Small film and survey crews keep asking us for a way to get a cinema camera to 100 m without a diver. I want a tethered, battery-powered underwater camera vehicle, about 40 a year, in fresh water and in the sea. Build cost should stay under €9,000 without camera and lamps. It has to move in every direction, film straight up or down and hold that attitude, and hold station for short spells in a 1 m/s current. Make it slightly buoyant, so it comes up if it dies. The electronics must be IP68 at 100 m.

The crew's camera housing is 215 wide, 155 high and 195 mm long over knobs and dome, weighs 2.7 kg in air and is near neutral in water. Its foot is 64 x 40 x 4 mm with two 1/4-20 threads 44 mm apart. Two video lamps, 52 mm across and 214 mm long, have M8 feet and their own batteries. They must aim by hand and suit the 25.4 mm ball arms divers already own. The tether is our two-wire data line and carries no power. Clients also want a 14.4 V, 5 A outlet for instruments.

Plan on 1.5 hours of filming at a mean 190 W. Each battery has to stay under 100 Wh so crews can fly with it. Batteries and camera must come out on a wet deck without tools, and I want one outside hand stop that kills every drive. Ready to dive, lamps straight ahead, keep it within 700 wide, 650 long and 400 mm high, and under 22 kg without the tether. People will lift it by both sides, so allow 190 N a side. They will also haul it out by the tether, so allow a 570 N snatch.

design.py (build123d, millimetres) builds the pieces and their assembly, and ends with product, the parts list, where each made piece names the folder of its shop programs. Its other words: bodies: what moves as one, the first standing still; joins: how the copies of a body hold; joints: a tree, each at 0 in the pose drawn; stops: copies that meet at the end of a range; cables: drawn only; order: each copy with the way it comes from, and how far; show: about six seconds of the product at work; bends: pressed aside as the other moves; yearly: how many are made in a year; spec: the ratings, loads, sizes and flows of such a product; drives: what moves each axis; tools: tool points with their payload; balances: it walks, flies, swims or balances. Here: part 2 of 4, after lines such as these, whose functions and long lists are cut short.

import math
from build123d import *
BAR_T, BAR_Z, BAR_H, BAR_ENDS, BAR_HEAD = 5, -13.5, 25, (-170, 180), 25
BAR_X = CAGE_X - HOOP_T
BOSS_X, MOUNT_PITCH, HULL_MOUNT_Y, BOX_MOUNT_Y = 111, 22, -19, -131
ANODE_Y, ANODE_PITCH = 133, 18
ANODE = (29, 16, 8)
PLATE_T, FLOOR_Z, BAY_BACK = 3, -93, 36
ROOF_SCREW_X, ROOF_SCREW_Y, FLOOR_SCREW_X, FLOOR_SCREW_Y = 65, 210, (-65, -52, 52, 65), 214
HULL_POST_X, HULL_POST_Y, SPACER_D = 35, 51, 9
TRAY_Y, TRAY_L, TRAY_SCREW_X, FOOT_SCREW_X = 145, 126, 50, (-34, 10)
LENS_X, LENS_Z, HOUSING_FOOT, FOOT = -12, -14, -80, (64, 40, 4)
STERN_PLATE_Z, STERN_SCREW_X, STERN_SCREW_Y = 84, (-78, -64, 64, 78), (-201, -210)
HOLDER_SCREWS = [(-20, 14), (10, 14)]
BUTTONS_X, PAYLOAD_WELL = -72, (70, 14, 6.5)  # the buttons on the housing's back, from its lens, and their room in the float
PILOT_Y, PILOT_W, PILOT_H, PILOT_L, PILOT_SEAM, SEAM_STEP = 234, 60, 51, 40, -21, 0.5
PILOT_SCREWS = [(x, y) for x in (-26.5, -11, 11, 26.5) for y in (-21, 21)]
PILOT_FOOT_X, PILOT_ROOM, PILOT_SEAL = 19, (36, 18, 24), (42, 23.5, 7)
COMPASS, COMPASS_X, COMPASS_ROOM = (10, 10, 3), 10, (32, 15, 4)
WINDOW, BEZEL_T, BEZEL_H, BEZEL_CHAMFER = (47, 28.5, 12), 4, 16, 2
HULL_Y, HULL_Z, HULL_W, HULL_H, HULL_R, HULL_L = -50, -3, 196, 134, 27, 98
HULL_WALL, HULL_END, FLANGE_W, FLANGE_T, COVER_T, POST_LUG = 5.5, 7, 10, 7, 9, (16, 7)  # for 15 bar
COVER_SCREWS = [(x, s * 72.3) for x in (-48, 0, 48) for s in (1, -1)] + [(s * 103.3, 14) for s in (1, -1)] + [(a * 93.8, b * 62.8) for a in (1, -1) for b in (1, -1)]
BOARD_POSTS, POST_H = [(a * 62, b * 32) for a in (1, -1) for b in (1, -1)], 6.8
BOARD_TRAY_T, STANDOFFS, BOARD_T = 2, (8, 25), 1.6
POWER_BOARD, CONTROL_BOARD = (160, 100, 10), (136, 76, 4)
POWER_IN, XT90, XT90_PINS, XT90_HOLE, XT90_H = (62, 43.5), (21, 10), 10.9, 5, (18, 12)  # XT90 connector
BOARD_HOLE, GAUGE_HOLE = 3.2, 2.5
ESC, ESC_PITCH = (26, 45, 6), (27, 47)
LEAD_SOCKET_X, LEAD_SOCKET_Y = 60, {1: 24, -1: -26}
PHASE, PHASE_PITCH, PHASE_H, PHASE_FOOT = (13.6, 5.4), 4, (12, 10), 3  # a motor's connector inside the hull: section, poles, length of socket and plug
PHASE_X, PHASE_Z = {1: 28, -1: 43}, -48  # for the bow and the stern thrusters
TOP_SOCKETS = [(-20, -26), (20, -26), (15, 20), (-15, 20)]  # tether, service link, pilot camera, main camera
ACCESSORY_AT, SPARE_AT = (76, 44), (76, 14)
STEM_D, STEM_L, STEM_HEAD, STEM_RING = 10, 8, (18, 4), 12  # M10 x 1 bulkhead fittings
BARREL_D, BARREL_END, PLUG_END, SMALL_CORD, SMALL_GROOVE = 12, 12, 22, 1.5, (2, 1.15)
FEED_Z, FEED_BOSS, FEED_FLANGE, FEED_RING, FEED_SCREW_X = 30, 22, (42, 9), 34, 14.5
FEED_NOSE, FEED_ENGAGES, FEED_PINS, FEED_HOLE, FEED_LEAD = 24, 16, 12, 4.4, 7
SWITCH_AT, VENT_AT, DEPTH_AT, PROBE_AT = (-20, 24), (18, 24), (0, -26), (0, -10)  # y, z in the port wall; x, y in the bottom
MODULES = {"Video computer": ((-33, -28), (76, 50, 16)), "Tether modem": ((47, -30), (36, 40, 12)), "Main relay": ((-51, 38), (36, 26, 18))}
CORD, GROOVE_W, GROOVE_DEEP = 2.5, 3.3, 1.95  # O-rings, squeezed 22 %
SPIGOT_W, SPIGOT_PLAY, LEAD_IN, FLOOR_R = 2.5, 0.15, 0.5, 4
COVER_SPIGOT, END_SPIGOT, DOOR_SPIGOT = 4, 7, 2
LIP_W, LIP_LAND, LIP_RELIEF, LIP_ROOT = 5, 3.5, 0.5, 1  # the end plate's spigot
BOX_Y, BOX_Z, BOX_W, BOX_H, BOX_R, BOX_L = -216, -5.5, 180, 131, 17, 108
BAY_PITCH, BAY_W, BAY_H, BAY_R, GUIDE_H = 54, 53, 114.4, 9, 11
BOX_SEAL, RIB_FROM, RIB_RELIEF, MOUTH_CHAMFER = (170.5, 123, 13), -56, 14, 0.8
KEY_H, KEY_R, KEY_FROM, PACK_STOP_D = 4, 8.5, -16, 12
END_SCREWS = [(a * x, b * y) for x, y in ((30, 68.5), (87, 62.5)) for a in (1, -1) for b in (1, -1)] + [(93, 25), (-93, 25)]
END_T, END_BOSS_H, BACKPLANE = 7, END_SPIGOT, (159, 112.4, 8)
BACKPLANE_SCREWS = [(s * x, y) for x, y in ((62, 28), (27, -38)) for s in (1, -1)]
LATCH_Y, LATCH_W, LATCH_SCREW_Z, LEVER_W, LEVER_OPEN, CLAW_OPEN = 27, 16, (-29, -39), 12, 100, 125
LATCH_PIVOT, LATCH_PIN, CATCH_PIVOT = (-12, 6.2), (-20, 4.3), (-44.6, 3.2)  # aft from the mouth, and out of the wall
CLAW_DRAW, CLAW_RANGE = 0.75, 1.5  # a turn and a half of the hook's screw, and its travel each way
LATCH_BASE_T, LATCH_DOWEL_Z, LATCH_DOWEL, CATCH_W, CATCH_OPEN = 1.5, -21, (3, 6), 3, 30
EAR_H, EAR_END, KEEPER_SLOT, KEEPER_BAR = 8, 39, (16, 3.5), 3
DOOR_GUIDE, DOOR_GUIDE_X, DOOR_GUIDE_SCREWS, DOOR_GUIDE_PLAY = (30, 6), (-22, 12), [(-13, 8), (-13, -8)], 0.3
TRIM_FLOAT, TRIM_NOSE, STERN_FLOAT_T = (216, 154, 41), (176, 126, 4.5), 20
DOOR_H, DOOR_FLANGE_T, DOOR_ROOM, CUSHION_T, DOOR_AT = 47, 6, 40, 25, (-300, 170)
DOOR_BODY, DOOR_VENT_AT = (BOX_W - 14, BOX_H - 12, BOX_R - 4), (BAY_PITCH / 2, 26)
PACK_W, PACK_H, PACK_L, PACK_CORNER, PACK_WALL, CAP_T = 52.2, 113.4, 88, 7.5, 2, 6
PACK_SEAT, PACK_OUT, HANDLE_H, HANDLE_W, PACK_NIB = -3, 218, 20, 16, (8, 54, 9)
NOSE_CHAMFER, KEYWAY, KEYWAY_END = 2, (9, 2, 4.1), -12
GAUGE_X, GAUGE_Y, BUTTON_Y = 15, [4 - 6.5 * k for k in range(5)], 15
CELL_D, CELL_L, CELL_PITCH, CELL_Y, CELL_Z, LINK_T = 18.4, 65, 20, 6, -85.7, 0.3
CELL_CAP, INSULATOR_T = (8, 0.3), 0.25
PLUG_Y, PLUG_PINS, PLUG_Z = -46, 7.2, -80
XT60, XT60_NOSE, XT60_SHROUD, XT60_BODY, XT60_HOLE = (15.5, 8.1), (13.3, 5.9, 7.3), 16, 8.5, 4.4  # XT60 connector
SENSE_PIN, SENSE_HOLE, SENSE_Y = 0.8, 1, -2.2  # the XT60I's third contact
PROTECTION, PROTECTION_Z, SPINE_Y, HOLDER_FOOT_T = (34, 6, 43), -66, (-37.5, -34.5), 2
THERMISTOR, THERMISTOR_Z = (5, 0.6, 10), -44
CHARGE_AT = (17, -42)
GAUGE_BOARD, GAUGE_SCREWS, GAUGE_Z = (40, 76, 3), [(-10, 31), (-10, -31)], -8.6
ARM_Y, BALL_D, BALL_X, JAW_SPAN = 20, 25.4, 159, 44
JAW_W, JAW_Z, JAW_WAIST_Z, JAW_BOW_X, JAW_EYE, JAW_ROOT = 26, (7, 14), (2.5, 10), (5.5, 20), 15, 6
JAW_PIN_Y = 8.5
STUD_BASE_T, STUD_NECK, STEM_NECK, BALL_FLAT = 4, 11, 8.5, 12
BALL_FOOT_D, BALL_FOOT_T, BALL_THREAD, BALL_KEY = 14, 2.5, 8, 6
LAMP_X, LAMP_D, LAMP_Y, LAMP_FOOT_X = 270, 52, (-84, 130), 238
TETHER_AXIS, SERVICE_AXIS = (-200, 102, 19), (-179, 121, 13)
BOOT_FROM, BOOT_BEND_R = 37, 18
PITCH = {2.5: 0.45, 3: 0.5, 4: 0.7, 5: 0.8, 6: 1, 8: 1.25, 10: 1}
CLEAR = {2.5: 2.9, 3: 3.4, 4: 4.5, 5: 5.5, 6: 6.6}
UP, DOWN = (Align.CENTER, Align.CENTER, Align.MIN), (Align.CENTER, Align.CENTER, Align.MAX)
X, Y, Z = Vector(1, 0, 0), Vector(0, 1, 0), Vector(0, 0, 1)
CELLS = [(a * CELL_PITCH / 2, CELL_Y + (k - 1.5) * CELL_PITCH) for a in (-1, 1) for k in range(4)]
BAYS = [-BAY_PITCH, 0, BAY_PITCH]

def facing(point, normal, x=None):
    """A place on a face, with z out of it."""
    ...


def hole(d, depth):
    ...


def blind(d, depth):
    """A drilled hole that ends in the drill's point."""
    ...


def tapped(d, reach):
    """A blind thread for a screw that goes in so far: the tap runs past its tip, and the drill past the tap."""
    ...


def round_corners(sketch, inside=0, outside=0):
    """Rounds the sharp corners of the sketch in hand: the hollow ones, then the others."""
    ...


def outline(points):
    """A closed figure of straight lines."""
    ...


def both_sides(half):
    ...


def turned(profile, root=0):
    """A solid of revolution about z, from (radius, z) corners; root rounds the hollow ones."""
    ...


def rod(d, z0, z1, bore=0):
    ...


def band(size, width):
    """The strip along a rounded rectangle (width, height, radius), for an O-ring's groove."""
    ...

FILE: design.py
def make_connector_holder():
    """Two clips for the tether connector and a raised one for the service connector."""
    foot = STERN_PLATE_Z + PLATE_T
    with BuildPart() as holder:
        with Locations((-9, 14)):
            Box(58, 16, 7, align=UP)
        for (y, z, d), spans in ((TETHER_AXIS, ((-56, -34), (-6, 21))), (SERVICE_AXIS, ((-18, 10),))):
            y, z = y - STERN_SCREW_Y[0], z - foot
            for x0, x1 in spans:
                with BuildSketch(Plane.YZ.offset(x0)):
                    with Locations((y, 5)):
                        Rectangle(0.6 * d, z - 5, align=(Align.CENTER, Align.MIN))
                    with Locations((y + 2, 3.5)):
                        Rectangle(0.6 * d + 4, 3, align=(Align.CENTER, Align.MIN))
                    with Locations((y, z)):
                        Circle(d / 2 + 2)
                        Circle(d / 2 + 0.1, mode=Mode.SUBTRACT)
                        Rectangle(d - 1.2, d, align=(Align.CENTER, Align.MIN), mode=Mode.SUBTRACT)
                extrude(amount=x1 - x0)
        with Locations(facing((-6, TETHER_AXIS[0] - STERN_SCREW_Y[0], TETHER_AXIS[1] - foot), X)):  # room for the knurled ring
            hole(23, 28)
        with Locations([facing((x, y), -Z) for x, y in HOLDER_SCREWS]):
            hole(2.3, 7)
    return holder.part


# ---------------------------------------------------------------- pressure housings

HULL_ROOM = (HULL_W - 2 * HULL_WALL, HULL_H - 2 * HULL_WALL, HULL_R - HULL_WALL)
HULL_FLANGE = (HULL_W + 2 * FLANGE_W, HULL_H + 2 * FLANGE_W, HULL_R + FLANGE_W)
HULL_SEAL = (HULL_W - 4, HULL_H - 4, HULL_R - 2)
HULL_FLOOR = HULL_END - HULL_L
FEED_Y, FEED_GAP = FEED_Z - HULL_Z, HULL_Y - COVER_T - (BOX_Y + BOX_L + END_T)
BOX_FEED_Y = FEED_Z - BOX_Z


def in_wall(x, y, side):
    """A place on the hull's top or bottom."""
    return facing((x, side * HULL_H / 2, HULL_Y - y), Y * side, X)


THRUSTER_PORTS = [in_wall(sx * LEAD_SOCKET_X, LEAD_SOCKET_Y[sy], sz) for sz in (1, -1) for sy in (1, -1) for sx in (1, -1)]
PHASE_Y = HULL_ROOM[1] / 2 - PHASE_FOOT - PHASE[1] / 2
PHASE_PLACES = [facing((sx * PHASE_X[sy], sz * PHASE_Y, PHASE_Z), Z, X * sz) for sz in (1, -1) for sy in (1, -1) for sx in (1, -1)]
SIGNAL_PORTS = [in_wall(x, y, 1) for x, y in TOP_SOCKETS]
SWITCH_PORT, VENT_PORT = (facing((-HULL_W / 2, z - HULL_Z, HULL_Y - y), -X, Y) for y, z in (SWITCH_AT, VENT_AT))
DEPTH_PORT = in_wall(*DEPTH_AT, -1)
HULL_PORTS = [*THRUSTER_PORTS, *SIGNAL_PORTS, SWITCH_PORT, VENT_PORT, DEPTH_PORT]
DOOR_PORT = facing((DOOR_VENT_AT[0], DOOR_BODY[1] / 2, DOOR_VENT_AT[1]), Y, X)
BOX_ROOM = (2 * BAY_PITCH + BAY_W, BAY_H, BAY_R)


def inset(room, by):
    return room[0] - 2 * by, room[1] - 2 * by, room[2] - by


def spigot_bore(room):
    return room[0] - 2 * (SPIGOT_PLAY + SPIGOT_W), room[1] - 2 * (SPIGOT_PLAY + SPIGOT_W), max(room[2] - SPIGOT_PLAY - SPIGOT_W, 8.2)


def spigot(room, high):
    """Rim on a lid that enters a housing's mouth, and props its walls against the water."""
    with BuildPart() as rim:
        with BuildSketch():
            RectangleRounded(*inset(room, SPIGOT_PLAY))
        extrude(amount=high)
        chamfer(rim.edges().group_by(Axis.Z)[-1 if high > 0 else 0], LEAD_IN)
        with BuildSketch():
            RectangleRounded(*spigot_bore(room))
        extrude(amount=high, mode=Mode.SUBTRACT)
    return rim.part


def make_hull():
    """Tub for the electronics; the water cools its front wall."""
    with BuildPart() as hull:
        with BuildSketch():
            RectangleRounded(HULL_W, HULL_H, HULL_R)
        extrude(amount=-HULL_L)
        for size, deep in (((HULL_W, HULL_H, HULL_R), HULL_MOUNT_Y - HULL_Y + 19), (HULL_FLANGE, FLANGE_T)):  # the side bosses run on through the flange
            with BuildSketch() as bosses:
                RectangleRounded(*size)
                with Locations((0, BAR_Z - HULL_Z)):
                    outline(both_sides([(size[0] / 2 - 2, 21), (BOSS_X, 8), (BOSS_X, -8), (size[0] / 2 - 2, -21)]))
                round_corners(bosses, inside=10.5)
            extrude(amount=-deep)
        with BuildSketch(Plane.XY.offset(-HULL_L)):  # lugs keep the bay's screws out of the wall
            with GridLocations(2 * HULL_POST_X, HULL_H - POST_LUG[0], 2, 2):
                RectangleRounded(POST_LUG[0], POST_LUG[0], 2)
        extrude(amount=-POST_LUG[1])
        with BuildSketch():
            RectangleRounded(*HULL_ROOM)
        extrude(amount=HULL_FLOOR, mode=Mode.SUBTRACT)
        fillet(hull.edges().filter_by_position(Axis.Z, HULL_FLOOR - 0.1, HULL_FLOOR + 0.1), FLOOR_R)
        extrude(band(HULL_SEAL, GROOVE_W), -GROOVE_DEEP, mode=Mode.SUBTRACT)
        with Locations([(x, y, HULL_FLOOR + POST_H) for x, y in BOARD_POSTS]):
            Cylinder(5, POST_H, align=DOWN)
            tapped(3, 6)
        with Locations(COVER_SCREWS):
            hole(4, FLANGE_T)
        with Locations(HULL_PORTS):
            hole(STEM_D, HULL_WALL + 1)
        with Locations([facing((s * BOSS_X, BAR_Z - HULL_Z, HULL_Y - HULL_MOUNT_Y + k * MOUNT_PITCH / 2), X * s) for s in (1, -1) for k in (1, -1)]):
            tapped(5, 8)
        with Locations([facing((a * HULL_POST_X, b * HULL_H / 2, HULL_Y - HULL_POST_Y), Y * b) for a in (1, -1) for b in (1, -1)]):
            tapped(4, 10)
    return hull.part


def module_screws(name):
    (x, y), size = MODULES[name]
    return [(x + s * (size[0] / 2 + 4), y) for s in (1, -1)]


def feed_opening(y, top):
    """For the boss and the two screws of a feed connector, in a lid whose upper face lies at top."""
    with BuildPart() as opening:
        with BuildSketch(Plane.XY.offset(top)):
            with Locations((0, y)):
                Circle(FEED_BOSS / 2 + 0.1)
                with GridLocations(2 * FEED_SCREW_X, 1, 2, 1):
                    Circle(CLEAR[3] / 2)
        extrude(amount=-COVER_T)
    return opening.part


def make_hull_cover():
    with BuildPart() as cover:
        with BuildSketch():
            RectangleRounded(*HULL_FLANGE)
        extrude(amount=COVER_T)
        add(spigot(HULL_ROOM, -COVER_SPIGOT))
        with Locations([(x, y, COVER_T) for x, y in COVER_SCREWS]):
            hole(CLEAR[4], COVER_T)
        with Locations((*ACCESSORY_AT, COVER_T), (*SPARE_AT, COVER_T)):
            hole(STEM_D, COVER_T)
        add(feed_opening(FEED_Y, COVER_T), mode=Mode.SUBTRACT)
        with Locations([facing((x, y), -Z) for name in MODULES for x, y in module_screws(name)]):
            tapped(3, 4)
    return cover.part


def make_thermal_pad():
    with BuildPart() as pad:
        with BuildSketch():
            RectangleRounded(144, 2 * ESC_PITCH[1] + 2, 6)
            with Locations(BOARD_POSTS):
                Circle(5.3, mode=Mode.SUBTRACT)
        extrude(amount=1)
    return pad.part


def make_board_tray():
    """Presses the speed controllers on their pad, and carries the boards; the leads pass its ends."""
    with BuildPart() as tray:
        with BuildSketch():
            RectangleRounded(136, 76, 6)
            with GridLocations(2 * ESC_PITCH[0], 1, 2, 1):
                SlotOverall(40, 14, mode=Mode.SUBTRACT)
            with Locations(BOARD_POSTS):
                Circle(CLEAR[3] / 2, mode=Mode.SUBTRACT)
        extrude(amount=BOARD_TRAY_T)
    return tray.part


def board(size, *holes):
    """holes: each a diameter and its places."""
    with BuildPart() as blank:
        with BuildSketch():
            RectangleRounded(*size)
            for d, places in holes:
                with Locations(places):
                    Circle(d / 2, mode=Mode.SUBTRACT)
        extrude(amount=BOARD_T)
    return blank.part


POWER_PINS = [(POWER_IN[0] + s * XT90_PINS / 2, POWER_IN[1]) for s in (1, -1)]  # plus, minus
FEED_PADS = [(s * FEED_PINS / 2, BOX_FEED_Y) for s in (-1, 1)]  # plus, minus
PACK_STOPS, SENSE_PADS = [(x, 0) for x in BAYS], [(x, PLUG_Y - 3.2) for x in BAYS]


def make_power_board():
    return board(POWER_BOARD, (BOARD_HOLE, BOARD_POSTS), (XT90_HOLE, POWER_PINS))


def make_control_board():
    return board(CONTROL_BOARD, (BOARD_HOLE, BOARD_POSTS))


def make_backplane():
    """Its edge lies on the end plate's lip, which takes the push of plugging in."""
    return board(BACKPLANE, (BOARD_HOLE, BACKPLANE_SCREWS), (FEED_HOLE, FEED_PADS), (PACK_STOP_D + 1, PACK_STOPS), (SENSE_HOLE, SENSE_PADS),
                 (XT60_HOLE, [(x + s * PLUG_PINS / 2, PLUG_Y) for x in BAYS for s in (1, -1)]))


def make_gauge_board():
    return board(GAUGE_BOARD, (GAUGE_HOLE, GAUGE_SCREWS))


def pack_bays():
    """Three bays, with the ribs that guide the packs between them."""
    with BuildSketch() as bays:
        with GridLocations(BAY_PITCH, 1, 3, 1):
            RectangleRounded(BAY_W, BAY_H, BAY_R)
        Rectangle(2 * BAY_PITCH, BAY_H - 2 * GUIDE_H)
    return bays.sketch


def pack_keys():
    """A ridge along the top of each bay, which stops a pack that is upside down."""
    with BuildSketch() as keys:
        with Locations([(x, BAY_H / 2) for x in BAYS]):
            Rectangle(2 * KEY_R, KEY_H, align=(Align.CENTER, Align.MAX))
        with Locations([(x + s * KEY_R, BAY_H / 2 - KEY_R) for x in BAYS for s in (1, -1)]):
            Circle(KEY_R, mode=Mode.SUBTRACT)
    return keys.sketch


def box_flange(bosses):
    """The box's outline at its front end, with ribs for the screws."""
    with BuildSketch() as flange:
        RectangleRounded(BOX_W, BOX_H, BOX_R)
        with Locations(END_SCREWS):
            Circle(5)
        if bosses:
            with Locations((0, BAR_Z - BOX_Z)):
                Rectangle(2 * BOSS_X, 18)
        round_corners(flange, inside=8.5)
    return flange.sketch


LATCHES = [facing((s * BOX_W / 2, y, 0), X * s, Z) for s in (1, -1) for y in (LATCH_Y, -LATCH_Y)]
DOOR_GUIDES = [facing((s * BOX_W / 2, 0, 0), X * s, Z) for s in (1, -1)]


def make_battery_box():
    with BuildPart() as box:
        with BuildSketch():
            RectangleRounded(BOX_W, BOX_H, BOX_R)
        extrude(amount=-BOX_L)
        extrude(Pos(0, 0, -BOX_L) * box_flange(True), BOX_L + RIB_FROM)
        extrude(pack_bays(), -BOX_L, mode=Mode.SUBTRACT)
        extrude(Pos(0, 0, KEY_FROM) * pack_keys(), -BOX_L - KEY_FROM)
        for z, deep in ((-BOX_L, RIB_RELIEF), (0, PACK_SEAT)):  # the ribs stop short of the backplane and of the door's spigot
            with BuildSketch(Plane.XY.offset(z)):
                RectangleRounded(*BOX_ROOM)
            extrude(amount=deep, mode=Mode.SUBTRACT)
        for end, size in ((-1, MOUTH_CHAMFER), (0, LIP_ROOT)):
            chamfer(box.faces().sort_by(Axis.Z)[end].inner_wires()[0].edges(), size)
        for z in (-GROOVE_DEEP, -BOX_L):
            extrude(Pos(0, 0, z) * band(BOX_SEAL, GROOVE_W), GROOVE_DEEP, mode=Mode.SUBTRACT)
        with Locations([facing((x, y, -BOX_L), -Z) for x, y in END_SCREWS]):
            tapped(4, 9)
        with Locations([facing((s * BOSS_X, BAR_Z - BOX_Z, BOX_Y - BOX_MOUNT_Y + k * MOUNT_PITCH / 2), X * s) for s in (1, -1) for k in (1, -1)]):
            tapped(5, 8)
        with Locations([place * Pos(z, 0, 0) for place in LATCHES for z in LATCH_SCREW_Z]):
            tapped(3, 4.5)
        with Locations([place * Pos(LATCH_DOWEL_Z, 0, 0) for place in LATCHES]):
            blind(LATCH_DOWEL[0], LATCH_DOWEL[1] - LATCH_BASE_T + 1)
        with Locations([place * Pos(x, y, 0) for place in DOOR_GUIDES for x, y in DOOR_GUIDE_SCREWS]):
            tapped(3, 4.5)
    return box.part


PACK_STOP_H = BOX_L + PACK_SEAT - PACK_L


def make_box_end_plate():
    """The box's walls bear on a short land at the root of its lip; the lip's top carries the backplane.
    Three posts pass through the backplane; the packs seat on them, not on their sockets."""
    land, bore = inset(BOX_ROOM, SPIGOT_PLAY), (*inset(BOX_ROOM, SPIGOT_PLAY + LIP_W)[:2], 6.2)
    with BuildPart() as plate:
        extrude(box_flange(False), -END_T)
        for size, high in ((land, LIP_LAND), (inset(land, LIP_RELIEF), END_SPIGOT)):
            with BuildSketch():
                RectangleRounded(*size)
                RectangleRounded(*bore, mode=Mode.SUBTRACT)
            extrude(amount=high)
        fillet([e for e in plate.edges().filter_by_position(Axis.Z, -0.1, 0.1) if abs(e.center().X) < BOX_ROOM[0] / 2 and abs(e.center().Y) < BOX_ROOM[1] / 2], LIP_ROOT)
        with Locations(PACK_STOPS):
            Cylinder(PACK_STOP_D / 2, PACK_STOP_H, align=UP)
        with Locations([(x, y, END_BOSS_H) for x, y in BACKPLANE_SCREWS]):
            Cylinder(3.5, END_BOSS_H, align=DOWN)
            tapped(3, 5)
        with Locations(END_SCREWS):
            hole(CLEAR[4], END_T)
        add(feed_opening(BOX_FEED_Y, 0), mode=Mode.SUBTRACT)
    return plate.part


def make_trim_float():
    """Fills the gap between box and hull, round the feed connector and the cover's two ports.
    Its nose lies between the heads of the cover's screws, and a key reaches the end plate's screws through it."""
    with BuildPart() as block:
        for size, radius, thick in ((TRIM_FLOAT[:2], 30, TRIM_FLOAT[2] - TRIM_NOSE[2]), (TRIM_NOSE[:2], 18, TRIM_FLOAT[2])):
            with BuildSketch():
                RectangleRounded(*size, radius)
                with Locations((0, BOX_FEED_Y)):
                    Circle(FEED_FLANGE[0] / 2 + 1, mode=Mode.SUBTRACT)
                with Locations((SPARE_AT[0] - 12, SPARE_AT[1] + HULL_Z - BOX_Z - 12)):
                    RectangleRounded(60, 90, 12, align=(Align.MIN, Align.MIN), mode=Mode.SUBTRACT)
            extrude(amount=-thick)
        with Locations(END_SCREWS):
            hole(9, TRIM_FLOAT[2])
    return block.part


def make_stern_float():
    """On the door's back."""
    with BuildPart() as slab:
        with BuildSketch():
            RectangleRounded(*DOOR_BODY)
        extrude(amount=STERN_FLOAT_T)
    return slab.part


KEEPER_X = BOX_W / 2 + EAR_H - KEEPER_BAR - KEEPER_SLOT[1] / 2


def make_battery_door():
    """Dished over the handles. Each claw hooks through the slot of an ear, and the guides run between the ears."""
    near = DOOR_GUIDE[0] / 2 + DOOR_GUIDE_PLAY
    with BuildPart() as door:
        with BuildSketch() as flange:
            RectangleRounded(BOX_W, BOX_H, BOX_R)
            with GridLocations(1, near + EAR_END, 1, 2):
                Rectangle(BOX_W + 2 * EAR_H, EAR_END - near)
            round_corners(flange, 3.2, 2)
            with GridLocations(2 * KEEPER_X, 2 * LATCH_Y, 2, 2):
                SlotOverall(*KEEPER_SLOT, rotation=90, mode=Mode.SUBTRACT)
        extrude(amount=DOOR_FLANGE_T)
        with BuildSketch():
            RectangleRounded(*DOOR_BODY)
        extrude(amount=DOOR_H)
        add(spigot(BOX_ROOM, -DOOR_SPIGOT))
        with BuildSketch():
            RectangleRounded(*spigot_bore(BOX_ROOM))
        extrude(amount=DOOR_ROOM, mode=Mode.SUBTRACT)
        with Locations(DOOR_PORT):
            hole(STEM_D, STEM_L)
    return door.part


def make_door_guide():
    """Block between two latches; the door hangs on its tongue until they are shut. x runs aft from the mouth, z out of the wall."""
    (wide, high), (x0, x1) = DOOR_GUIDE, DOOR_GUIDE_X
    with BuildPart() as guide:
        with Locations((x0 / 2, 0)):
            add(block(-x0, wide, 0, high, 1))
        for x, taper in ((-2, 0), (x1 - 3, 0), (x1, 1.5)):
            half, low = wide / 2 - taper, DOOR_GUIDE_PLAY + taper
            with BuildSketch(Plane.YZ.offset(x)):
                outline(both_sides([(half - 2.5, low), (half, low + 2.5), (half, high)]))
        loft(ruled=True)
        with Locations([(x, y, high) for x, y in DOOR_GUIDE_SCREWS]):
            hole(CLEAR[3], high)
    return guide.part


def make_door_cushion():
    """Sponge strip, squeezed 2 mm by the handles, that keeps the packs on their stops."""
    with BuildPart() as cushion:
        with BuildSketch():
            RectangleRounded(2 * BAY_PITCH + 30, 30, 5)
        extrude(amount=-CUSHION_T)
    return cushion.part


def make_pilot_case():
    """The well behind the camera takes the compass: here it is in plastic, and furthest from the battery's leads."""
    with BuildPart() as case:
        with BuildSketch():
            RectangleRounded(PILOT_W, PILOT_H, 2)
        extrude(amount=PILOT_SEAM)
        with BuildSketch(Plane.XY.offset(PILOT_SEAM)):  # the rear part steps in at the top and the sides
            with Locations((0, -SEAM_STEP / 2)):
                RectangleRounded(PILOT_W - 2 * SEAM_STEP, PILOT_H - SEAM_STEP, 2)
        extrude(amount=-PILOT_L - PILOT_SEAM)
        with BuildSketch():
            RectangleRounded(*PILOT_ROOM[:2], 4)
        extrude(amount=-PILOT_ROOM[2], mode=Mode.SUBTRACT)
        add(block(*COMPASS_ROOM[:2], -PILOT_ROOM[2] - COMPASS_ROOM[2], -PILOT_ROOM[2], 5.2), mode=Mode.SUBTRACT)
        extrude(band(PILOT_SEAL, SMALL_GROOVE[0]), -SMALL_GROOVE[1], mode=Mode.SUBTRACT)
        hole(STEM_D, PILOT_L)
        with Locations(PILOT_SCREWS):
            tapped(2.5, 6.5)
        with Locations([facing((s * PILOT_FOOT_X, -PILOT_H / 2, ROOF_SCREW_Y - PILOT_Y), -Y) for s in (1, -1)]):
            tapped(4, 10)
    return case.part


def make_pilot_bezel():
    with BuildPart() as bezel:
        with BuildSketch():
            RectangleRounded(PILOT_W, PILOT_H, 2)
        extrude(amount=BEZEL_T)
        with BuildSketch():
            RectangleRounded(57, 35, 7)
        extrude(amount=BEZEL_H)
        with BuildSketch():
            RectangleRounded(WINDOW[0] + 0.6, WINDOW[1] + 0.6, 8.3)
        extrude(amount=WINDOW[2], mode=Mode.SUBTRACT)
        with BuildSketch():
            RectangleRounded(40, 19, 3.5)
        extrude(amount=BEZEL_H, mode=Mode.SUBTRACT)
        chamfer(bezel.edges().group_by(Axis.Z)[-1], BEZEL_CHAMFER)
        with Locations([(x, y, BEZEL_T) for x, y in PILOT_SCREWS]):
            hole(CLEAR[2.5], BEZEL_T)
    return bezel.part


# ---------------------------------------------------------------- battery pack

PACK_FLOOR = CELL_Z - LINK_T
PROTECTION_Y = SPINE_Y[0] - PROTECTION[1] / 2


def pack_outline(within):
    w, h, c = PACK_W / 2 - within, PACK_H / 2 - within, PACK_CORNER - 0.6 * within
    outline(both_sides([(w - c, h), (w, h - c), (w, c - h), (w - c, -h)]))


def keyway(grow):
    """Groove along the pack's top for the bay's key."""
    mouth, root, deep = KEYWAY
    with BuildPart() as groove:
        with BuildSketch(Plane.XY.offset(-PACK_L)):
            with Locations((0, PACK_H / 2)):
                outline(both_sides([(mouth + grow, 0), (mouth + grow, -grow / 2 - 0.1), (root + grow / 2, -deep - grow)]))
        extrude(amount=PACK_L + KEYWAY_END + 0.75 * grow)
    return groove.part


def make_pack_shell():
    """Takes the wired cell holder. The backplane's XT60I shroud enters the funnel in its floor, and finds the plug in the holder's collar."""
    with BuildPart() as room:
        with BuildSketch(Plane.XY.offset(-CAP_T)):
            pack_outline(PACK_WALL)
        extrude(amount=PACK_FLOOR + CAP_T)
        add(keyway(PACK_WALL), mode=Mode.SUBTRACT)
    with BuildPart() as shell:
        with BuildSketch(Plane.XY.offset(-CAP_T)):
            pack_outline(0)
        extrude(amount=CAP_T - PACK_L)
        chamfer(shell.edges().group_by(Axis.Z)[0], NOSE_CHAMFER)
        add([room.part, keyway(0)], mode=Mode.SUBTRACT)
        with Locations((0, PLUG_Y)):
            add(block(XT60[0] + 0.6, XT60[1] + 0.6, -PACK_L, PACK_FLOOR), mode=Mode.SUBTRACT)
        with BuildSketch(Plane.XY.offset(-PACK_L)):
            with Locations((0, PLUG_Y)):
                RectangleRounded(XT60[0] + 3, XT60[1] + 3, 2.2)
        extrude(amount=1.5, taper=45, mode=Mode.SUBTRACT)
        with Locations((*CHARGE_AT, PACK_FLOOR)):
            hole(10.8, PACK_WALL)
        with Locations([(s * PACK_W / 2, y, -CAP_T) for s in (1, -1) for y in (37, -37)]):  # two lines along each side
            Box(1.4, 1.2, PACK_L, align=DOWN, mode=Mode.SUBTRACT)
    return shell.part


def make_cell_holder():
    """Comb that spaces the cells, with a spine for the protection module and a foot for the plug and the charging socket:
    the pack is wired and tested on it in the open, and then slid into its shell."""
    play, lip, collar = 0.15, PLUG_Z + XT60_BODY, (XT60[0] + 4.6, XT60[1] + 4.6)
    with BuildPart() as holder:
        with BuildSketch(Plane.XY.offset(PACK_FLOOR)):
            pack_outline(PACK_WALL + play)
            with Locations((0, SPINE_Y[1])):
                Rectangle(PACK_W, PACK_H, align=(Align.CENTER, Align.MIN), mode=Mode.SUBTRACT)
            with Locations(CHARGE_AT):
                Circle(4.2, mode=Mode.SUBTRACT)
        extrude(amount=HOLDER_FOOT_T)
        with Locations((0, sum(SPINE_Y) / 2)):
            add(block(collar[0], SPINE_Y[1] - SPINE_Y[0], PACK_FLOOR, PROTECTION_Z + PROTECTION[2], 0.5))
        with Locations((0, PLUG_Y)):
            add(block(*collar, PACK_FLOOR, lip + 1.5, 3))
            add([block(XT60[0] + 0.6, XT60[1] + 0.6, PACK_FLOOR, lip), block(XT60[0] - 3, XT60[1] - 2, lip, lip + 2)], mode=Mode.SUBTRACT)
        with BuildSketch(Plane.XY.offset(CELL_Z + CELL_L / 2)):
            with Locations((0, CELL_Y)):
                RectangleRounded(PACK_W - 2 * (PACK_WALL + play), 4 * CELL_PITCH + 2, 11)
            with Locations(CELLS):
                Circle(CELL_D / 2 + play, mode=Mode.SUBTRACT)
        extrude(amount=7, both=True)
    return holder.part


def make_pack_cap():
    """Face with the handle, the five charge lamps and the test button."""
    with BuildPart() as cap:
        with BuildSketch():
            pack_outline(0)
        extrude(amount=-CAP_T)
        chamfer(cap.edges().group_by(Axis.Z)[-1], 1.2)
        with BuildSketch(Plane.XY.offset(-CAP_T + 1)):
            pack_outline(PACK_WALL + 0.2)
        extrude(amount=-5)
        with BuildSketch(Plane.XY.offset(-PACK_WALL)):
            pack_outline(PACK_WALL + 1.8)
        extrude(amount=-10, mode=Mode.SUBTRACT)
        with BuildSketch(Plane.YZ):
            outline(both_sides([(53.5, -1), (53.5, 3), (47, HANDLE_H)]))
            with BuildSketch(Plane.YZ, mode=Mode.PRIVATE) as grip:
                outline(both_sides([(44.5, -2), (40, HANDLE_H - 6)]))
            add(grip.sketch_local, mode=Mode.SUBTRACT)
        handle = extrude(amount=HANDLE_W / 2, both=True, mode=Mode.PRIVATE)
        add(handle.chamfer(1.2, None, [e for e in handle.edges() if abs(abs(e.center().X) - HANDLE_W / 2) < 1e-3 and e.center().Z > 4]))
        with BuildSketch(Plane.YZ):  # a nib marks the top
            outline([(50, 0), (PACK_NIB[1], 0), (PACK_NIB[1], PACK_NIB[2]), (48, PACK_NIB[2] + 4)])
        extrude(amount=PACK_NIB[0] / 2, both=True)
        with Locations([(x, y, -PACK_WALL) for x, y in GAUGE_SCREWS]):
            Cylinder(2.8, -PACK_WALL - GAUGE_Z - BOARD_T, align=DOWN)
        with Locations([facing((x, y, GAUGE_Z + BOARD_T), -Z) for x, y in GAUGE_SCREWS]):
            hole(1.8, 5.7)
        with Locations([(GAUGE_X, y) for y in GAUGE_Y]):
            hole(3.4, PACK_WALL)
        with Locations((GAUGE_X, BUTTON_Y)):
            hole(7, PACK_WALL)
    return cap.part


def link(rows):
    with BuildPart() as strip:
        with BuildSketch():
            RectangleRounded(CELL_PITCH + 12, (rows - 1) * CELL_PITCH + 12, 3)
            if rows == 2:
                Circle(5, mode=Mode.SUBTRACT)
        extrude(amount=LINK_T)
    return strip.part


def make_series_link():
    return link(2)


def make_end_link():
    return link(1)


# ---------------------------------------------------------------- lamp arms

STUD_SEAT, STEM_SEAT = BAR_X + STUD_BASE_T - BALL_X, BALL_X + JAW_SPAN - LAMP_FOOT_X - BALL_FOOT_T
STUD, STEM = (STUD_NECK, STUD_SEAT, 20), (STEM_NECK, STEM_SEAT, 12)  # neck, shoulder and length of the shank
RELIEF_W = 2
BALL_BACK = -math.sqrt(BALL_D ** 2 - BALL_FOOT_D ** 2) / 2

def ball_end(neck, seat, length):
    """A 25.4 mm diving-arm ball about the origin, on a foot and an M8 shank along -z; a key holds it by its crown."""
    r, d, foot = BALL_D / 2, BALL_THREAD, BALL_FOOT_D / 2
    core, crown = d / 2 - 0.7 * PITCH[d], (math.sqrt(r * r - BALL_FLAT ** 2), BALL_FLAT)
    with BuildPart() as stud:
        with BuildSketch(Plane.XZ):
            with BuildLine():
                Polyline(crown, (0, BALL_FLAT), (0, seat - length), (d / 2 - 0.9, seat - length), (d / 2, seat - length + 0.9), (d / 2, seat - RELIEF_W), (core, seat - RELIEF_W), (core, seat),
                         (foot, seat), (foot, seat + BALL_FOOT_T), (neck / 2, seat + BALL_FOOT_T), (neck / 2, BALL_BACK), (foot, BALL_BACK))
                ThreePointArc((foot, BALL_BACK), (r, 0), crown)
            make_face()
        revolve(axis=Axis.Z)
        with BuildSketch(Plane.XY.offset(BALL_FLAT)):
            RegularPolygon(BALL_KEY / 2 + 0.05, 6, major_radius=False)
        extrude(amount=-BALL_KEY, mode=Mode.SUBTRACT)
        with Locations((0, 0, BALL_FLAT)):
            hole(BALL_KEY, BALL_KEY + 2)
    return stud.part


def make_ball_stud():
    return ball_end(*STUD)


def make_lamp_stem():
    return ball_end(*STEM)


def make_stud_base():
    with BuildPart() as base:
        with BuildSketch():
            RectangleRounded(22, 21, 2)
            Circle(BALL_THREAD / 2 + 0.25, mode=Mode.SUBTRACT)
        extrude(amount=STUD_BASE_T)
    return base.part


def jaw_bow():
    """A jaw's side view: it dips between the balls."""
    (flat, knee), end = JAW_BOW_X, (JAW_SPAN + JAW_W) / 2
    with BuildSketch() as bow:
        with BuildLine():
            for waist, eye in zip(JAW_WAIST_Z, JAW_Z):
                Line((-flat, waist), (flat, waist))
                for s in (1, -1):
                    TangentArc((s * flat, waist), (s * knee, eye), tangent=(s, 0))
                    Line((s * knee, eye), (s * end, eye))
            for s in (1, -1):
                Line((s * end, JAW_Z[0]), (s * end, JAW_Z[1]))
        make_face()
        fillet([v for v in bow.vertices() if abs(abs(v.X) - knee) + abs(v.Y - JAW_Z[0]) < 1e-3], JAW_ROOT)
    return bow.sketch


def jaw(screw_hole, pin_hole, side):
    """Half of a butterfly clamp, with a seat for each ball; a pin keeps the halves in line."""
    with BuildPart() as half:
        extrude(Plane.XZ * jaw_bow(), JAW_W, both=True)
        with BuildSketch():
            SlotCenterToCenter(JAW_SPAN, JAW_W)
        extrude(amount=BALL_D, mode=Mode.INTERSECT)
        with GridLocations(JAW_SPAN, 1, 2, 1):
            Sphere(BALL_D / 2, rotation=(0, 0, 90), mode=Mode.SUBTRACT)
            Cylinder(JAW_EYE / 2, 2 * BALL_D, mode=Mode.SUBTRACT)
        with Locations((0, 0, JAW_WAIST_Z[1])):
            hole(screw_hole, BALL_D)
            with Locations((0, side * JAW_PIN_Y)):
                hole(pin_hole, BALL_D)
    return half.part


def make_upper_clamp_jaw():
    return jaw(CLEAR[6], 3.2, 1)


def make_lower_clamp_jaw():
    return jaw(6, 3, -1)

# ---------------------------------------------------------------- bought parts, to their outer sizes

def socket_screw(profile, key, top):
    with BuildPart() as screw:
        add(turned(profile))
        with BuildSketch(Plane.XY.offset(top)):
            RegularPolygon(key / 2, 6, major_radius=False)
        extrude(amount=-0.5 * key, mode=Mode.SUBTRACT)
    return screw.part


def button_screw(d, length):
    return socket_screw([(0, -length), (d / 2, -length), (d / 2, 0), (0.95 * d, 0), (0.95 * d, 0.1 * d), (0.75 * d, 0.36 * d), (0.42 * d, 0.55 * d), (0, 0.55 * d)], 0.62 * d, 0.55 * d)


def flanged_screw(d, length):
    return socket_screw([(0, -length), (d / 2, -length), (d / 2, 0), (1.175 * d, 0), (1.175 * d, 0.2 * d), (0.9 * d, 0.2 * d), (0.42 * d, 0.55 * d), (0, 0.55 * d)], 0.62 * d, 0.55 * d)


def cap_screw(d, length):
    head = {3: 5.5, 4: 7}[d] / 2
    return socket_screw([(0, -length), (d / 2, -length), (d / 2, 0), (head, 0), (head, d), (0, d)], 0.78 * d, d)


def sunk_screw(d, length):
    return socket_screw([(0, -length), (d / 2, -length), (d / 2, -0.62 * d), (1.12 * d, 0), (0, 0)], 0.62 * d, 0)


def tapping_screw(d, length):
    return turned([(0, -length), (0.1 * d, -length), (d / 2, 0.8 * d - length), (d / 2, 0), (0.95 * d, 0), (0.95 * d, 0.48 * d), (0.63 * d, 0.83 * d), (0, 0.83 * d)])


def hex_part(flats, high, profile=None, bore=None):
    """A hexagon on z = 0, with a turned part and a bore (diameter, depth from the top)."""
    with BuildPart() as part:
        with BuildSketch():
            RegularPolygon(flats / 2, 6, major_radius=False)
        extrude(amount=high)
        if profile:
            add(turned(profile))
        if bore:
            with Locations((0, 0, high)):
                hole(*bore)
    return part.part


def make_stud_nut():
    with BuildPart() as nut:
        add(hex_part(13, 6.8, [(0, 1), (6.1, 1), (6.1, 6.8), (5.2, 9.2), (0, 9.2)]))
        Cylinder(BALL_THREAD / 2, 20, mode=Mode.SUBTRACT)
    return nut.part


def make_charging_socket():
    return turned([(0, -13), (3.25, -13), (3.25, -8), (4, -8), (4, 0), (5, 0), (5, 2), (2.85, 2), (2.85, -7), (1, -7), (1, 0), (0, 0)])


def make_socket_nut():
    return hex_part(10, 2, bore=(8, 2))


def ring_groove(ring):
    """In a face that bears on z = 0, for an O-ring of this bore."""
    middle, (wide, deep) = ring + SMALL_CORD, SMALL_GROOVE
    return rod(middle + wide, 0, deep, middle - wide)


def round_ring(bore):
    with BuildPart() as ring:
        Torus((bore + SMALL_CORD) / 2, SMALL_CORD / 2)
    return ring.part


def penetrator(d, high, inside=STEM_L, bore=0):
    """Socket, switch, vent plug, sensor or potted entry on an M10 x 1 stem, with an O-ring under its head."""
    with BuildPart() as fitting:
        add(hex_part(*STEM_HEAD))
        add(turned([(0, -inside), (STEM_D / 2, -inside), (STEM_D / 2, 1), (d / 2, 1), (d / 2, high - 1), (d / 2 - 1, high), (0, high)]))
        add([ring_groove(STEM_RING), *[rod(bore, -inside, high)] * bool(bore)], mode=Mode.SUBTRACT)
    return fitting.part


def make_stop_switch():
    """Its winged knob stands clear of the hull's flange, in the open port side."""
    with BuildPart() as switch:
        add(penetrator(16, 16, 14))
        add(block(22, 7, 14, 28, 3))
    return switch.part


def lead_plug(elbow=False):
    """Moulded on its lead, with a sleeve that screws onto the socket's barrel."""
    r, low = BARREL_D / 2, STEM_HEAD[1] + 0.5
    with BuildPart() as plug:
        add(turned([(r, low), (r + 1.8, low), (r + 1.8, BARREL_END + 2), (r, BARREL_END + 3), (r - 1.5, PLUG_END), (0, PLUG_END), (0, BARREL_END), (r, BARREL_END)]))
        if elbow:
            with Locations(facing((0, 0, PLUG_END - 4.5), X)):
                Cone(4, 3.3, 2 * r + 4, align=UP)
    return plug.part


def feed_half(boss):
    """Flange with its O-ring's groove and two threads, and the boss that passes through the lid below z = 0."""
    with BuildPart() as half:
        add([rod(FEED_FLANGE[0], 0, FEED_FLANGE[1]), rod(FEED_BOSS, -boss, 0)])
        add(ring_groove(FEED_RING), mode=Mode.SUBTRACT)
        with Locations([facing((s * FEED_SCREW_X, 0), -Z) for s in (1, -1)]):
            hole(3, FEED_FLANGE[1] - 2)
    return half.part


FEED_MOUTH = FEED_GAP - FEED_FLANGE[1] - 2


def make_feed_socket():
    r, floor = FEED_NOSE / 2 + 0.2, FEED_MOUTH - FEED_ENGAGES - 1
    with BuildPart() as socket:
        add(feed_half(COVER_T + 2))
        add(turned([(0, FEED_FLANGE[1]), (r + 3.3, FEED_FLANGE[1]), (r + 3.3, FEED_MOUTH), (r + 2, FEED_MOUTH), (r, FEED_MOUTH - 3), (r, floor), (0, floor)]))
    return socket.part


def make_feed_plug():
    r, tip, foot = FEED_NOSE / 2, FEED_GAP - FEED_MOUTH + FEED_ENGAGES, END_T + END_BOSS_H
    with BuildPart() as plug:
        add(feed_half(foot))
        add(turned([(0, FEED_FLANGE[1]), (r, FEED_FLANGE[1]), (r, tip - 1.5), (r - 1, tip), (0, tip)]))
        with Locations((0, 0, -foot)), GridLocations(FEED_PINS, 1, 2, 1):
            Cylinder(FEED_HOLE / 2 - 0.2, BOARD_T + 1.5, align=DOWN)
    return plug.part


def make_power_socket():
    with BuildPart() as socket:
        add(block(*XT90, 0, XT90_H[0], 2))
        add(block(XT90[0] - 2, XT90[1] - 2, XT90_H[0] - 10, XT90_H[0], 1), mode=Mode.SUBTRACT)
    return socket.part


def make_power_plug():
    with BuildPart() as plug:
        add([block(*XT90, XT90_H[0], sum(XT90_H), 2), block(XT90[0] - 2.2, XT90[1] - 2.2, XT90_H[0] - 9.5, XT90_H[0], 1)])
    return plug.part


def make_phase_socket():
    """Its foot sticks to the hull's wall, at +y; the contacts snap in after their wires have come through the wall."""
    with BuildPart() as socket:
        with Locations((0, PHASE_FOOT / 2)):
            add(block(PHASE[0], PHASE[1] + PHASE_FOOT, 0, PHASE_H[0], 0.5))
        add(block(PHASE[0] - 1.6, PHASE[1] - 1.6, PHASE_H[0] - 7, PHASE_H[0], 0.5), mode=Mode.SUBTRACT)
    return socket.part


def make_phase_plug():
    with BuildPart() as plug:
        add([block(*PHASE, PHASE_H[0], sum(PHASE_H), 0.5), block(PHASE[0] - 1.8, PHASE[1] - 1.8, PHASE_H[0] - 6.5, PHASE_H[0], 0.5)])
    return plug.part


def make_anode():
    with BuildPart() as anode:
        add(block(*ANODE[:2], -ANODE[2], 0, 4))
        with GridLocations(ANODE_PITCH, 1, 2, 1):
            hole(5, ANODE[2])
    return anode.part


def make_cell():
    """Its positive cap stands proud at -z."""
    (cap, proud), half = CELL_CAP, CELL_L / 2
    return turned([(0, -half), (cap / 2, -half), (cap / 2, proud - half), (CELL_D / 2, proud - half), (CELL_D / 2, half), (0, half)])


def make_cell_insulator():
    """Lies on the rims of two cells, round their positive caps, under the link."""
    with BuildPart() as rings:
        with BuildSketch():
            SlotCenterToCenter(CELL_PITCH, CELL_D)
            with GridLocations(CELL_PITCH, 1, 2, 1):
                Circle(CELL_CAP[0] / 2 + 0.5, mode=Mode.SUBTRACT)
        extrude(amount=INSULATOR_T)
    return rings.part


def make_thermistor():
    """A film that lies on a cell's side, about the cell's axis."""
    wide, thick, long = THERMISTOR
    with BuildPart() as film:
        with BuildSketch():
            Circle(CELL_D / 2 + thick)
            Circle(CELL_D / 2, mode=Mode.SUBTRACT)
            Rectangle(CELL_D, wide, align=(Align.MIN, Align.CENTER), mode=Mode.INTERSECT)
        extrude(amount=long)
    return film.part


def standoff(length):
    return hex_part(5.5, length, [(0, -6), (1.5, -6), (1.5, 0), (0, 0)], (3, 6))


def o_ring(size, cord):
    """As it lies in its groove, whose floor is z = 0."""
    with BuildPart() as ring:
        with BuildSketch(Plane.XY.offset(cord / 2), mode=Mode.PRIVATE) as line:
            RectangleRounded(*size)
        path = line.sketch.wire()
        with BuildSketch(Plane(path @ 0, z_dir=path % 0)):
            Circle(cord / 2)
        sweep(path=path)
    return ring.part


def block(w, h, z0, z1, radius=1):
    with BuildPart() as part:
        with BuildSketch(Plane.XY.offset(z0)):
            RectangleRounded(w, h, radius)
        extrude(amount=z1 - z0)
    return part.part


def module(name):
    """A cased module on a plate with two ears."""
    w, h, high = MODULES[name][1]
    with BuildPart() as unit:
        add(block(w, h, 0, high, 2))
        add(block(w + 16, 10, 0, 2, 3))
        with Locations((0, 0, 2)), GridLocations(w + 8, 1, 2, 1):
            hole(CLEAR[3], 2)
    return unit.part


def make_pack_plug():
    """Female XT60I: its body, and the nose that enters the shroud."""
    *nose, long = XT60_NOSE
    with BuildPart() as plug:
        add([block(*XT60, 0, XT60_BODY), block(*nose, -long, 0, 0.5)])
        with Locations(facing((0, 0, -long), -Z)), GridLocations(PLUG_PINS, 1, 2, 1):
            hole(3.6, 9)
        with Locations(facing((0, SENSE_Y, -long), -Z)):
            hole(SENSE_PIN + 0.1, 9)
    return plug.part


def make_pack_socket():
    """Male XT60I: the pins lie sunk in the shroud."""
    floor = XT60_SHROUD - 8
    with BuildPart() as socket:
        add(block(*XT60, 0, XT60_SHROUD))
        add(block(XT60_NOSE[0] + 0.4, XT60_NOSE[1] + 0.4, floor, XT60_SHROUD, 0.5), mode=Mode.SUBTRACT)
        with Locations((0, 0, floor)), GridLocations(PLUG_PINS, 1, 2, 1):
            Cylinder(1.75, 7, align=UP)
        with Locations((0, SENSE_Y, floor)):
            Cylinder(SENSE_PIN / 2, 6, align=UP)
    return socket.part


def make_light_pipe():
    with BuildPart() as pipe:
        with Locations((0, sum(GAUGE_Y) / 5)):
            add(block(4, 32, -PACK_WALL - 1.5, -PACK_WALL))
        with Locations([(0, y, -PACK_WALL) for y in GAUGE_Y]):
            Cylinder(1.47, PACK_WALL + 0.3, align=UP)
    return pipe.part


def make_test_button():
    with BuildPart() as button:
        add(block(6, 6, 0, 3.5, 0.3))
        add(rod(6.2, 3.5, 0.6 - GAUGE_Z - BOARD_T))
    return button.part


CLAW_HOOK = (DOOR_FLANGE_T - CLAW_DRAW, EAR_H - KEEPER_BAR / 2)
CLAW_HEEL = CLAW_HOOK[0] + 1.2 + CLAW_RANGE


def make_latch_base():
    """x runs aft from the box's mouth, z out of its side. A dowel takes the claw's pull, so that the base cannot slide on its screws."""
    x, z = LATCH_PIVOT
    with BuildPart() as base:
        with Locations((-26, 0)):
            add(block(40, LATCH_W, 0, LATCH_BASE_T, 2))
        with Locations((x, 0)):
            Box(6.4, 6, z, align=UP)
        with Locations(facing((x, 0, z), Y, X)):
            Cylinder(3.2, 6)
            Cylinder(1.5, LEVER_W)
        with Locations((CATCH_PIVOT[0], 0)), GridLocations(1, CATCH_W + 1.8, 1, 2):
            Box(2.8, 1.4, CATCH_PIVOT[1] + 1.4, align=UP)
        with Locations(facing((CATCH_PIVOT[0], 0, CATCH_PIVOT[1]), Y, X)):
            Cylinder(0.75, CATCH_W + 1.8)
        with Locations([(x, 0, LATCH_BASE_T) for x in LATCH_SCREW_Z]):
            hole(CLEAR[3], 2)
        with Locations((LATCH_DOWEL_Z, 0, LATCH_BASE_T)):
            hole(LATCH_DOWEL[0] + 0.05, 2)
    return base.part


def make_latch_lever():
    """Shut, its tail lies on the base, and the line from the claw's pin to the hook passes 1.2 inside the pivot: the door's load holds it down.
    The safety catch stands in its forked tail, and hooks over the bar at the fork's root."""
    x, z = LATCH_PIVOT
    with BuildPart() as lever:
        with BuildSketch(Plane.XZ):
            outline([(x, z + 3.2), (-43, 7), (-48, 10.5), (-49, 9), (-45.5, 6), (-45.5, 1.5), (-43.5, 1.5), (-42.5, 3), (-24, 3), (LATCH_PIN[0], 1.8), (x, z - 3.2)])
            with Locations(LATCH_PIVOT):
                Circle(3.2)
                Circle(1.55, mode=Mode.SUBTRACT)
        extrude(amount=LEVER_W / 2, both=True)
        with Locations(facing((LATCH_PIN[0], 0, LATCH_PIN[1]), Y, X)):
            Cylinder(1.5, LATCH_W - 0.4)
        for middle, long, wide in ((x, 10, 6.4), (sum(LATCH_SCREW_Z) / 2, 17, 7)):  # the fork, and the window over the screws
            with Locations((middle, 0)):
                Box(long, wide, 12, align=UP, mode=Mode.SUBTRACT)
        with Locations((CATCH_PIVOT[0], 0)):
            Box(6, 7, 5.2, align=UP, mode=Mode.SUBTRACT)
        with BuildSketch(Plane.XZ):
            outline([(-42, 7), (-42, 12), (-50, 12), (-50, 5), (-45.5, 5), (-45.5, 7)])
        extrude(amount=CATCH_W / 2 + 0.3, both=True, mode=Mode.SUBTRACT)
    return lever.part


def make_latch_catch():
    """Its own spring holds it over the lever's bar, which lies above its pivot."""
    x, z = CATCH_PIVOT
    with BuildPart() as catch:
        with BuildSketch(Plane.XZ):
            outline([(x, z - 1.4), (x, z + 1.4), (-45.5, z + 1.4), (-45.5, 7.2), (-44.3, 7.2), (-44.3, 7.7), (-46, 11.5), (-48, 11.5), (-47.5, 7), (-47.5, z - 0.4), (-46, z - 1)])
            with Locations(CATCH_PIVOT):
                Circle(1.5)
                Circle(0.8, mode=Mode.SUBTRACT)
        extrude(amount=CATCH_W / 2, both=True)
    return catch.part


def make_latch_claw():
    """Cambered spring claw on two arms, with a hook that slides under it; it is drawn unloaded, short of the door's ear by its draw."""
    (x, z), (hook, line), side = LATCH_PIN, CLAW_HOOK, LEVER_W / 2 + 0.2
    tip, heel = EAR_H - KEEPER_BAR - 0.7, CLAW_HEEL
    with BuildPart() as claw:
        with BuildSketch(Plane.XZ):
            outline([(x, z + 2.6), (-7, 10.4), (-2, 11.1), (-2, 8.6), (x, z - 2.6)])
            with Locations(LATCH_PIN):
                Circle(2.6)
                Circle(1.55, mode=Mode.SUBTRACT)
        extrude(amount=side + 1.5, both=True)
        Box(60, 2 * side, 30, mode=Mode.SUBTRACT)
        with BuildSketch(Plane.XZ):
            outline([(-7, 9.2), (0, 10.2), (heel - 0.6, 9.4), (heel, 8.8), (heel, tip - 0.8), (heel + 1.2, tip - 0.8), (heel + 1.2, 9.3), (heel - 0.1, 10.6), (0, 11.4), (-7, 10.4)])
            outline([(hook, 10), (hook, tip), (hook - 1.5, tip), (hook - 1.5, tip - 1.2), (hook + 0.2, tip - 1.2), (hook + 1.2, tip - 0.2), (hook + 1.2, 10)])
        extrude(amount=side, both=True)
        with Locations((0, 0, 10.5)), GridLocations(1, 4.5, 1, 2):
            Box(9, 1.2, 4, mode=Mode.SUBTRACT)
        with Locations(facing((heel + 1.2, 0, line), X)):
            hole(3, 1.2)
    return claw.part


def make_latch_adjuster():
    """M3 screw and lock nut in the claw's heel. It is run in until the hook meets the ear of the seated door, and then on by the draw."""
    reach = -1.2 - CLAW_RANGE
    return facing((CLAW_HEEL + 1.2, 0, CLAW_HOOK[1]), X, Y) * hex_part(5.5, 1.8, [(0, reach), (1.5, reach), (1.5, 1.8 + CLAW_RANGE), (0, 1.8 + CLAW_RANGE)])


def make_tether_connector():
    """Mated pair along z, with a knurled ring."""
    r = TETHER_AXIS[2] / 2
    with BuildPart() as pair:
        add(turned([(0, -60), (5, -60), (r, -57), (r, -33), (11, -33), (11, -7), (r, -7), (r, 22), (10.5, 22), (10.5, 32), (7, BOOT_FROM), (0, BOOT_FROM)]))
        with Locations((0, 0, -20)), PolarLocations(11.2, 16):
            Box(1.6, 2, 22, mode=Mode.SUBTRACT)
    return pair.part


def make_tether_boot():
    """Keyed elbow that turns the tether aft, away from the duct, toward its grip on the eye; x points aft."""
    with BuildPart() as boot:
        with BuildSketch(Plane.XY.offset(BOOT_FROM)):
            Circle(4.5)
        revolve(axis=Axis((BOOT_BEND_R, 0, BOOT_FROM), Y), revolution_arc=90)
    return boot.part


def make_service_connector():
    r = SERVICE_AXIS[2] / 2
    return turned([(0, -23), (4, -23), (7.5, -21), (7.5, -18.5), (r, -18.5), (r, 10.5), (7.5, 10.5), (7.5, 19), (4, 19), (4, 16), (0, 16)])


def make_accessory_socket():
    with BuildPart() as socket:
        add(block(32, 28, 0, 4, 2))
        add(block(16, 28, 0, 14, 2))
        with Locations((0, 0, 4)), GridLocations(24, 1, 2, 1):
            hole(CLEAR[3], 4)
    return socket.part


def make_wing_screw():
    with BuildPart() as screw:
        add(turned([(0, -25), (3, -25), (3, 0), (5, 0), (5, 10), (0, 10)]))
        with BuildSketch(Plane.YZ):
            with Locations((0, 15)):
                RectangleRounded(34, 13, 4)
        extrude(amount=4.5, both=True)
    return screw.part


def make_thumb_screw():
    with BuildPart() as screw:
        add(turned([(0, -22), (3.175, -22), (3.175, 0), (10, 0), (10, 7), (0, 7)]))
        with PolarLocations(10.6, 12):
            Cylinder(1.5, 20, mode=Mode.SUBTRACT)
    return screw.part


LAMP_TAIL, LAMP_FACE = (y - ARM_Y for y in LAMP_Y)
LAMP_SOCKET = 16.5


def make_lamp_body():
    """z is its beam; the foot points along -x, the switch along y."""
    r = LAMP_D / 2
    with BuildPart() as lamp:
        add(turned([(0, LAMP_TAIL + 19), (21, LAMP_TAIL + 19), (21, LAMP_TAIL + 9), (r - 1.5, LAMP_TAIL + 9), (r - 1.5, LAMP_TAIL + 12), (r, LAMP_TAIL + 13), (r, LAMP_TAIL + 21), (r - 1, LAMP_TAIL + 22), (r, LAMP_TAIL + 23),
                    (r, LAMP_FACE - 1.5), (r - 1.5, LAMP_FACE), (r - 3.5, LAMP_FACE), (r - 3.5, LAMP_FACE - 12), (0, LAMP_FACE - 12)]))
        with Locations(facing((LAMP_FOOT_X - LAMP_X, 0, 0), -X, Z)):
            Box(26, 21, 11, align=DOWN)
            hole(BALL_FOOT_D + 0.5, BALL_FOOT_T)
            hole(BALL_THREAD, LAMP_SOCKET)
        with Locations([facing((0, s * (r + 2), LAMP_FACE - 28), Y * s) for s in (1, -1)]):
            hole(13, 3.2)
    return lamp.part


def make_lamp_cap():
    r = LAMP_D / 2 - 1
    return turned([(0, LAMP_TAIL), (r - 1.5, LAMP_TAIL), (r, LAMP_TAIL + 1.5), (r, LAMP_TAIL + 9), (21, LAMP_TAIL + 9), (21, LAMP_TAIL + 17), (0, LAMP_TAIL + 17)])


def make_lamp_reflector():
    r = LAMP_D / 2 - 3.5
    return turned([(10, LAMP_FACE - 12), (r, LAMP_FACE - 12), (r, LAMP_FACE - 4), (r - 2, LAMP_FACE - 4), (10, LAMP_FACE - 9)])


# Camera housing: x to port, y up, z ahead from the face that takes the dome port, about the lens
HOUSING_Y = 192
HOUSING_X, HOUSING_Z, HOUSING_BACK = (-94, 64), (HOUSING_FOOT + FOOT[2] - LENS_Z, 60), -92
HOUSING_AT = ((HOUSING_X[0] + HOUSING_X[1]) / 2, (HOUSING_Z[0] + HOUSING_Z[1]) / 2)
HOUSING_SIZE = (HOUSING_X[1] - HOUSING_X[0], HOUSING_Z[1] - HOUSING_Z[0])
HOUSING_SOCKETS = [(LENS_X - x, HOUSING_FOOT - LENS_Z, TRAY_Y - HOUSING_Y) for x in FOOT_SCREW_X]
HOUSING_POSTS = [(-35, -62), (-47, -62)]
HOUSING_PORT = facing((HOUSING_X[1], 22, -80), X, Y)  # takes the socket of the video and shutter lead, within reach at the open port side
CAMERA = (134, 91, -78, -22)


def knob(d, stem, length):
    with BuildPart() as part:
        Cylinder(stem / 2, length, align=UP)
        with BuildSketch(Plane.XY.offset(length)):
            Circle(d / 2)
            with PolarLocations(d / 2 + 1, 10):
                Circle(d / 11, mode=Mode.SUBTRACT)
        extrude(amount=-8)
    return part.part


def make_camera_housing():
    with BuildPart() as housing:
        with BuildSketch():
            with Locations(HOUSING_AT):
                RectangleRounded(*HOUSING_SIZE, 14)
        extrude(amount=HOUSING_BACK)
        fillet(housing.edges().group_by(Axis.Z)[-1], 6)
        with BuildSketch(Plane.XY.offset(-10)) as grip:
            outline([(-93, 56), (-62, 56), (-62, 30), (-71, 0), (-69, -30), (-54, -61), (-93, -61)])
            round_corners(grip, 30, 9)
        extrude(amount=22)
        with BuildSketch(Plane.XY.offset(-14)) as hump:
            outline([(-62, 54), (-54, 67), (-33, 68), (-23, 88), (26, 88), (33, 54)])
            round_corners(hump, outside=3)
        extrude(amount=-72)
        with Locations((1.5, 74, -14)):  # flash window in its frame
            add(block(40, 23, 0, 3, 6))
            add(block(33, 16, 1, 3, 3.5), mode=Mode.SUBTRACT)
        with Locations(facing((0, HOUSING_Z[0], TRAY_Y - HOUSING_Y), -Y, X)):
            add(block(*FOOT[:2], 0, FOOT[2], 4))
        Cylinder(55, 14, align=UP)
        with Locations(facing((45, 53, -38), (0, 2, 1), X)):  # capped port, which leans forward
            add(turned([(0, -4), (16, -4), (16, 15), (15, 15), (15, 16.5), (16.5, 16.5), (16.5, 26), (15.5, 27), (13.5, 27), (13.5, 25), (12, 25), (12, 22), (0, 22)]))
        with Locations(facing((-77, 56, -36), Y)):
            add(knob(22, 14, 14))
        with Locations([facing((x, 56, z), Y) for x, z in HOUSING_POSTS]):
            Cylinder(4.5, 30, align=UP)
        with Locations(facing((HOUSING_X[1] - 2, 42, -55), X)):
            add(knob(36, 18, 29))
        with Locations(facing((HOUSING_X[1] - 2, -19, -42), X)):
            Cylinder(6, 8, align=UP)
        with Locations(facing((HOUSING_X[0] + 2, -6, -60), -X)):
            add(knob(23, 9, 24))
        with Locations(facing((HOUSING_X[0] + 2, 48, -60), -X)):
            add(knob(20, 8, 20))
        with Locations(facing((HOUSING_X[0] + 2, 19, -30), -X)):
            Cylinder(4, 32, align=UP)
        with Locations((HOUSING_X[0] - 22, 36, -30)):  # shutter lever
            add(block(15, 30, -5, 5, 3))
        with Locations(HOUSING_AT):
            add(block(CAMERA[0] + 0.6, CAMERA[1] + 0.6, HOUSING_BACK, CAMERA[3], 8), mode=Mode.SUBTRACT)
        Cylinder(38, 60, mode=Mode.SUBTRACT)
        with Locations([facing(p, -Y) for p in HOUSING_SOCKETS]):
            hole(6.35, 8)
        with Locations(HOUSING_PORT):
            hole(STEM_D, 13)
    return housing.part


def make_housing_back():
    with BuildPart() as back:
        with Locations(HOUSING_AT):
            add(block(*HOUSING_SIZE, HOUSING_BACK - 14, HOUSING_BACK, 14))
            fillet(back.edges().group_by(Axis.Z)[0], 6)
            add(block(100, 70, HOUSING_BACK, CAMERA[2] - 0.2, 6))
            add(block(76, 54, HOUSING_BACK - 14, HOUSING_BACK - 11, 4), mode=Mode.SUBTRACT)
        with Locations(facing((BUTTONS_X, 0, HOUSING_BACK - 13), -Z)), GridLocations(18, 18, 1, 4):
            Cylinder(4, 7, align=UP)
    return back.part


def make_housing_lever():
    with BuildPart() as lever:
        with BuildSketch(Plane.YZ.offset(HOUSING_X[1] + 6)) as plan:
            outline([(-8, -46), (-8, -36), (-36, -39), (-36, -53), (-24, -51)])
            round_corners(plan, outside=3)
        extrude(amount=6)
    return lever.part


def make_dome():
    with BuildPart() as dome:
        with Locations((0, 0, 28)):
            Sphere(52)
            Sphere(47, mode=Mode.SUBTRACT)
        split(bisect_by=Plane.XY.offset(30), keep=Keep.TOP)
    return dome.part
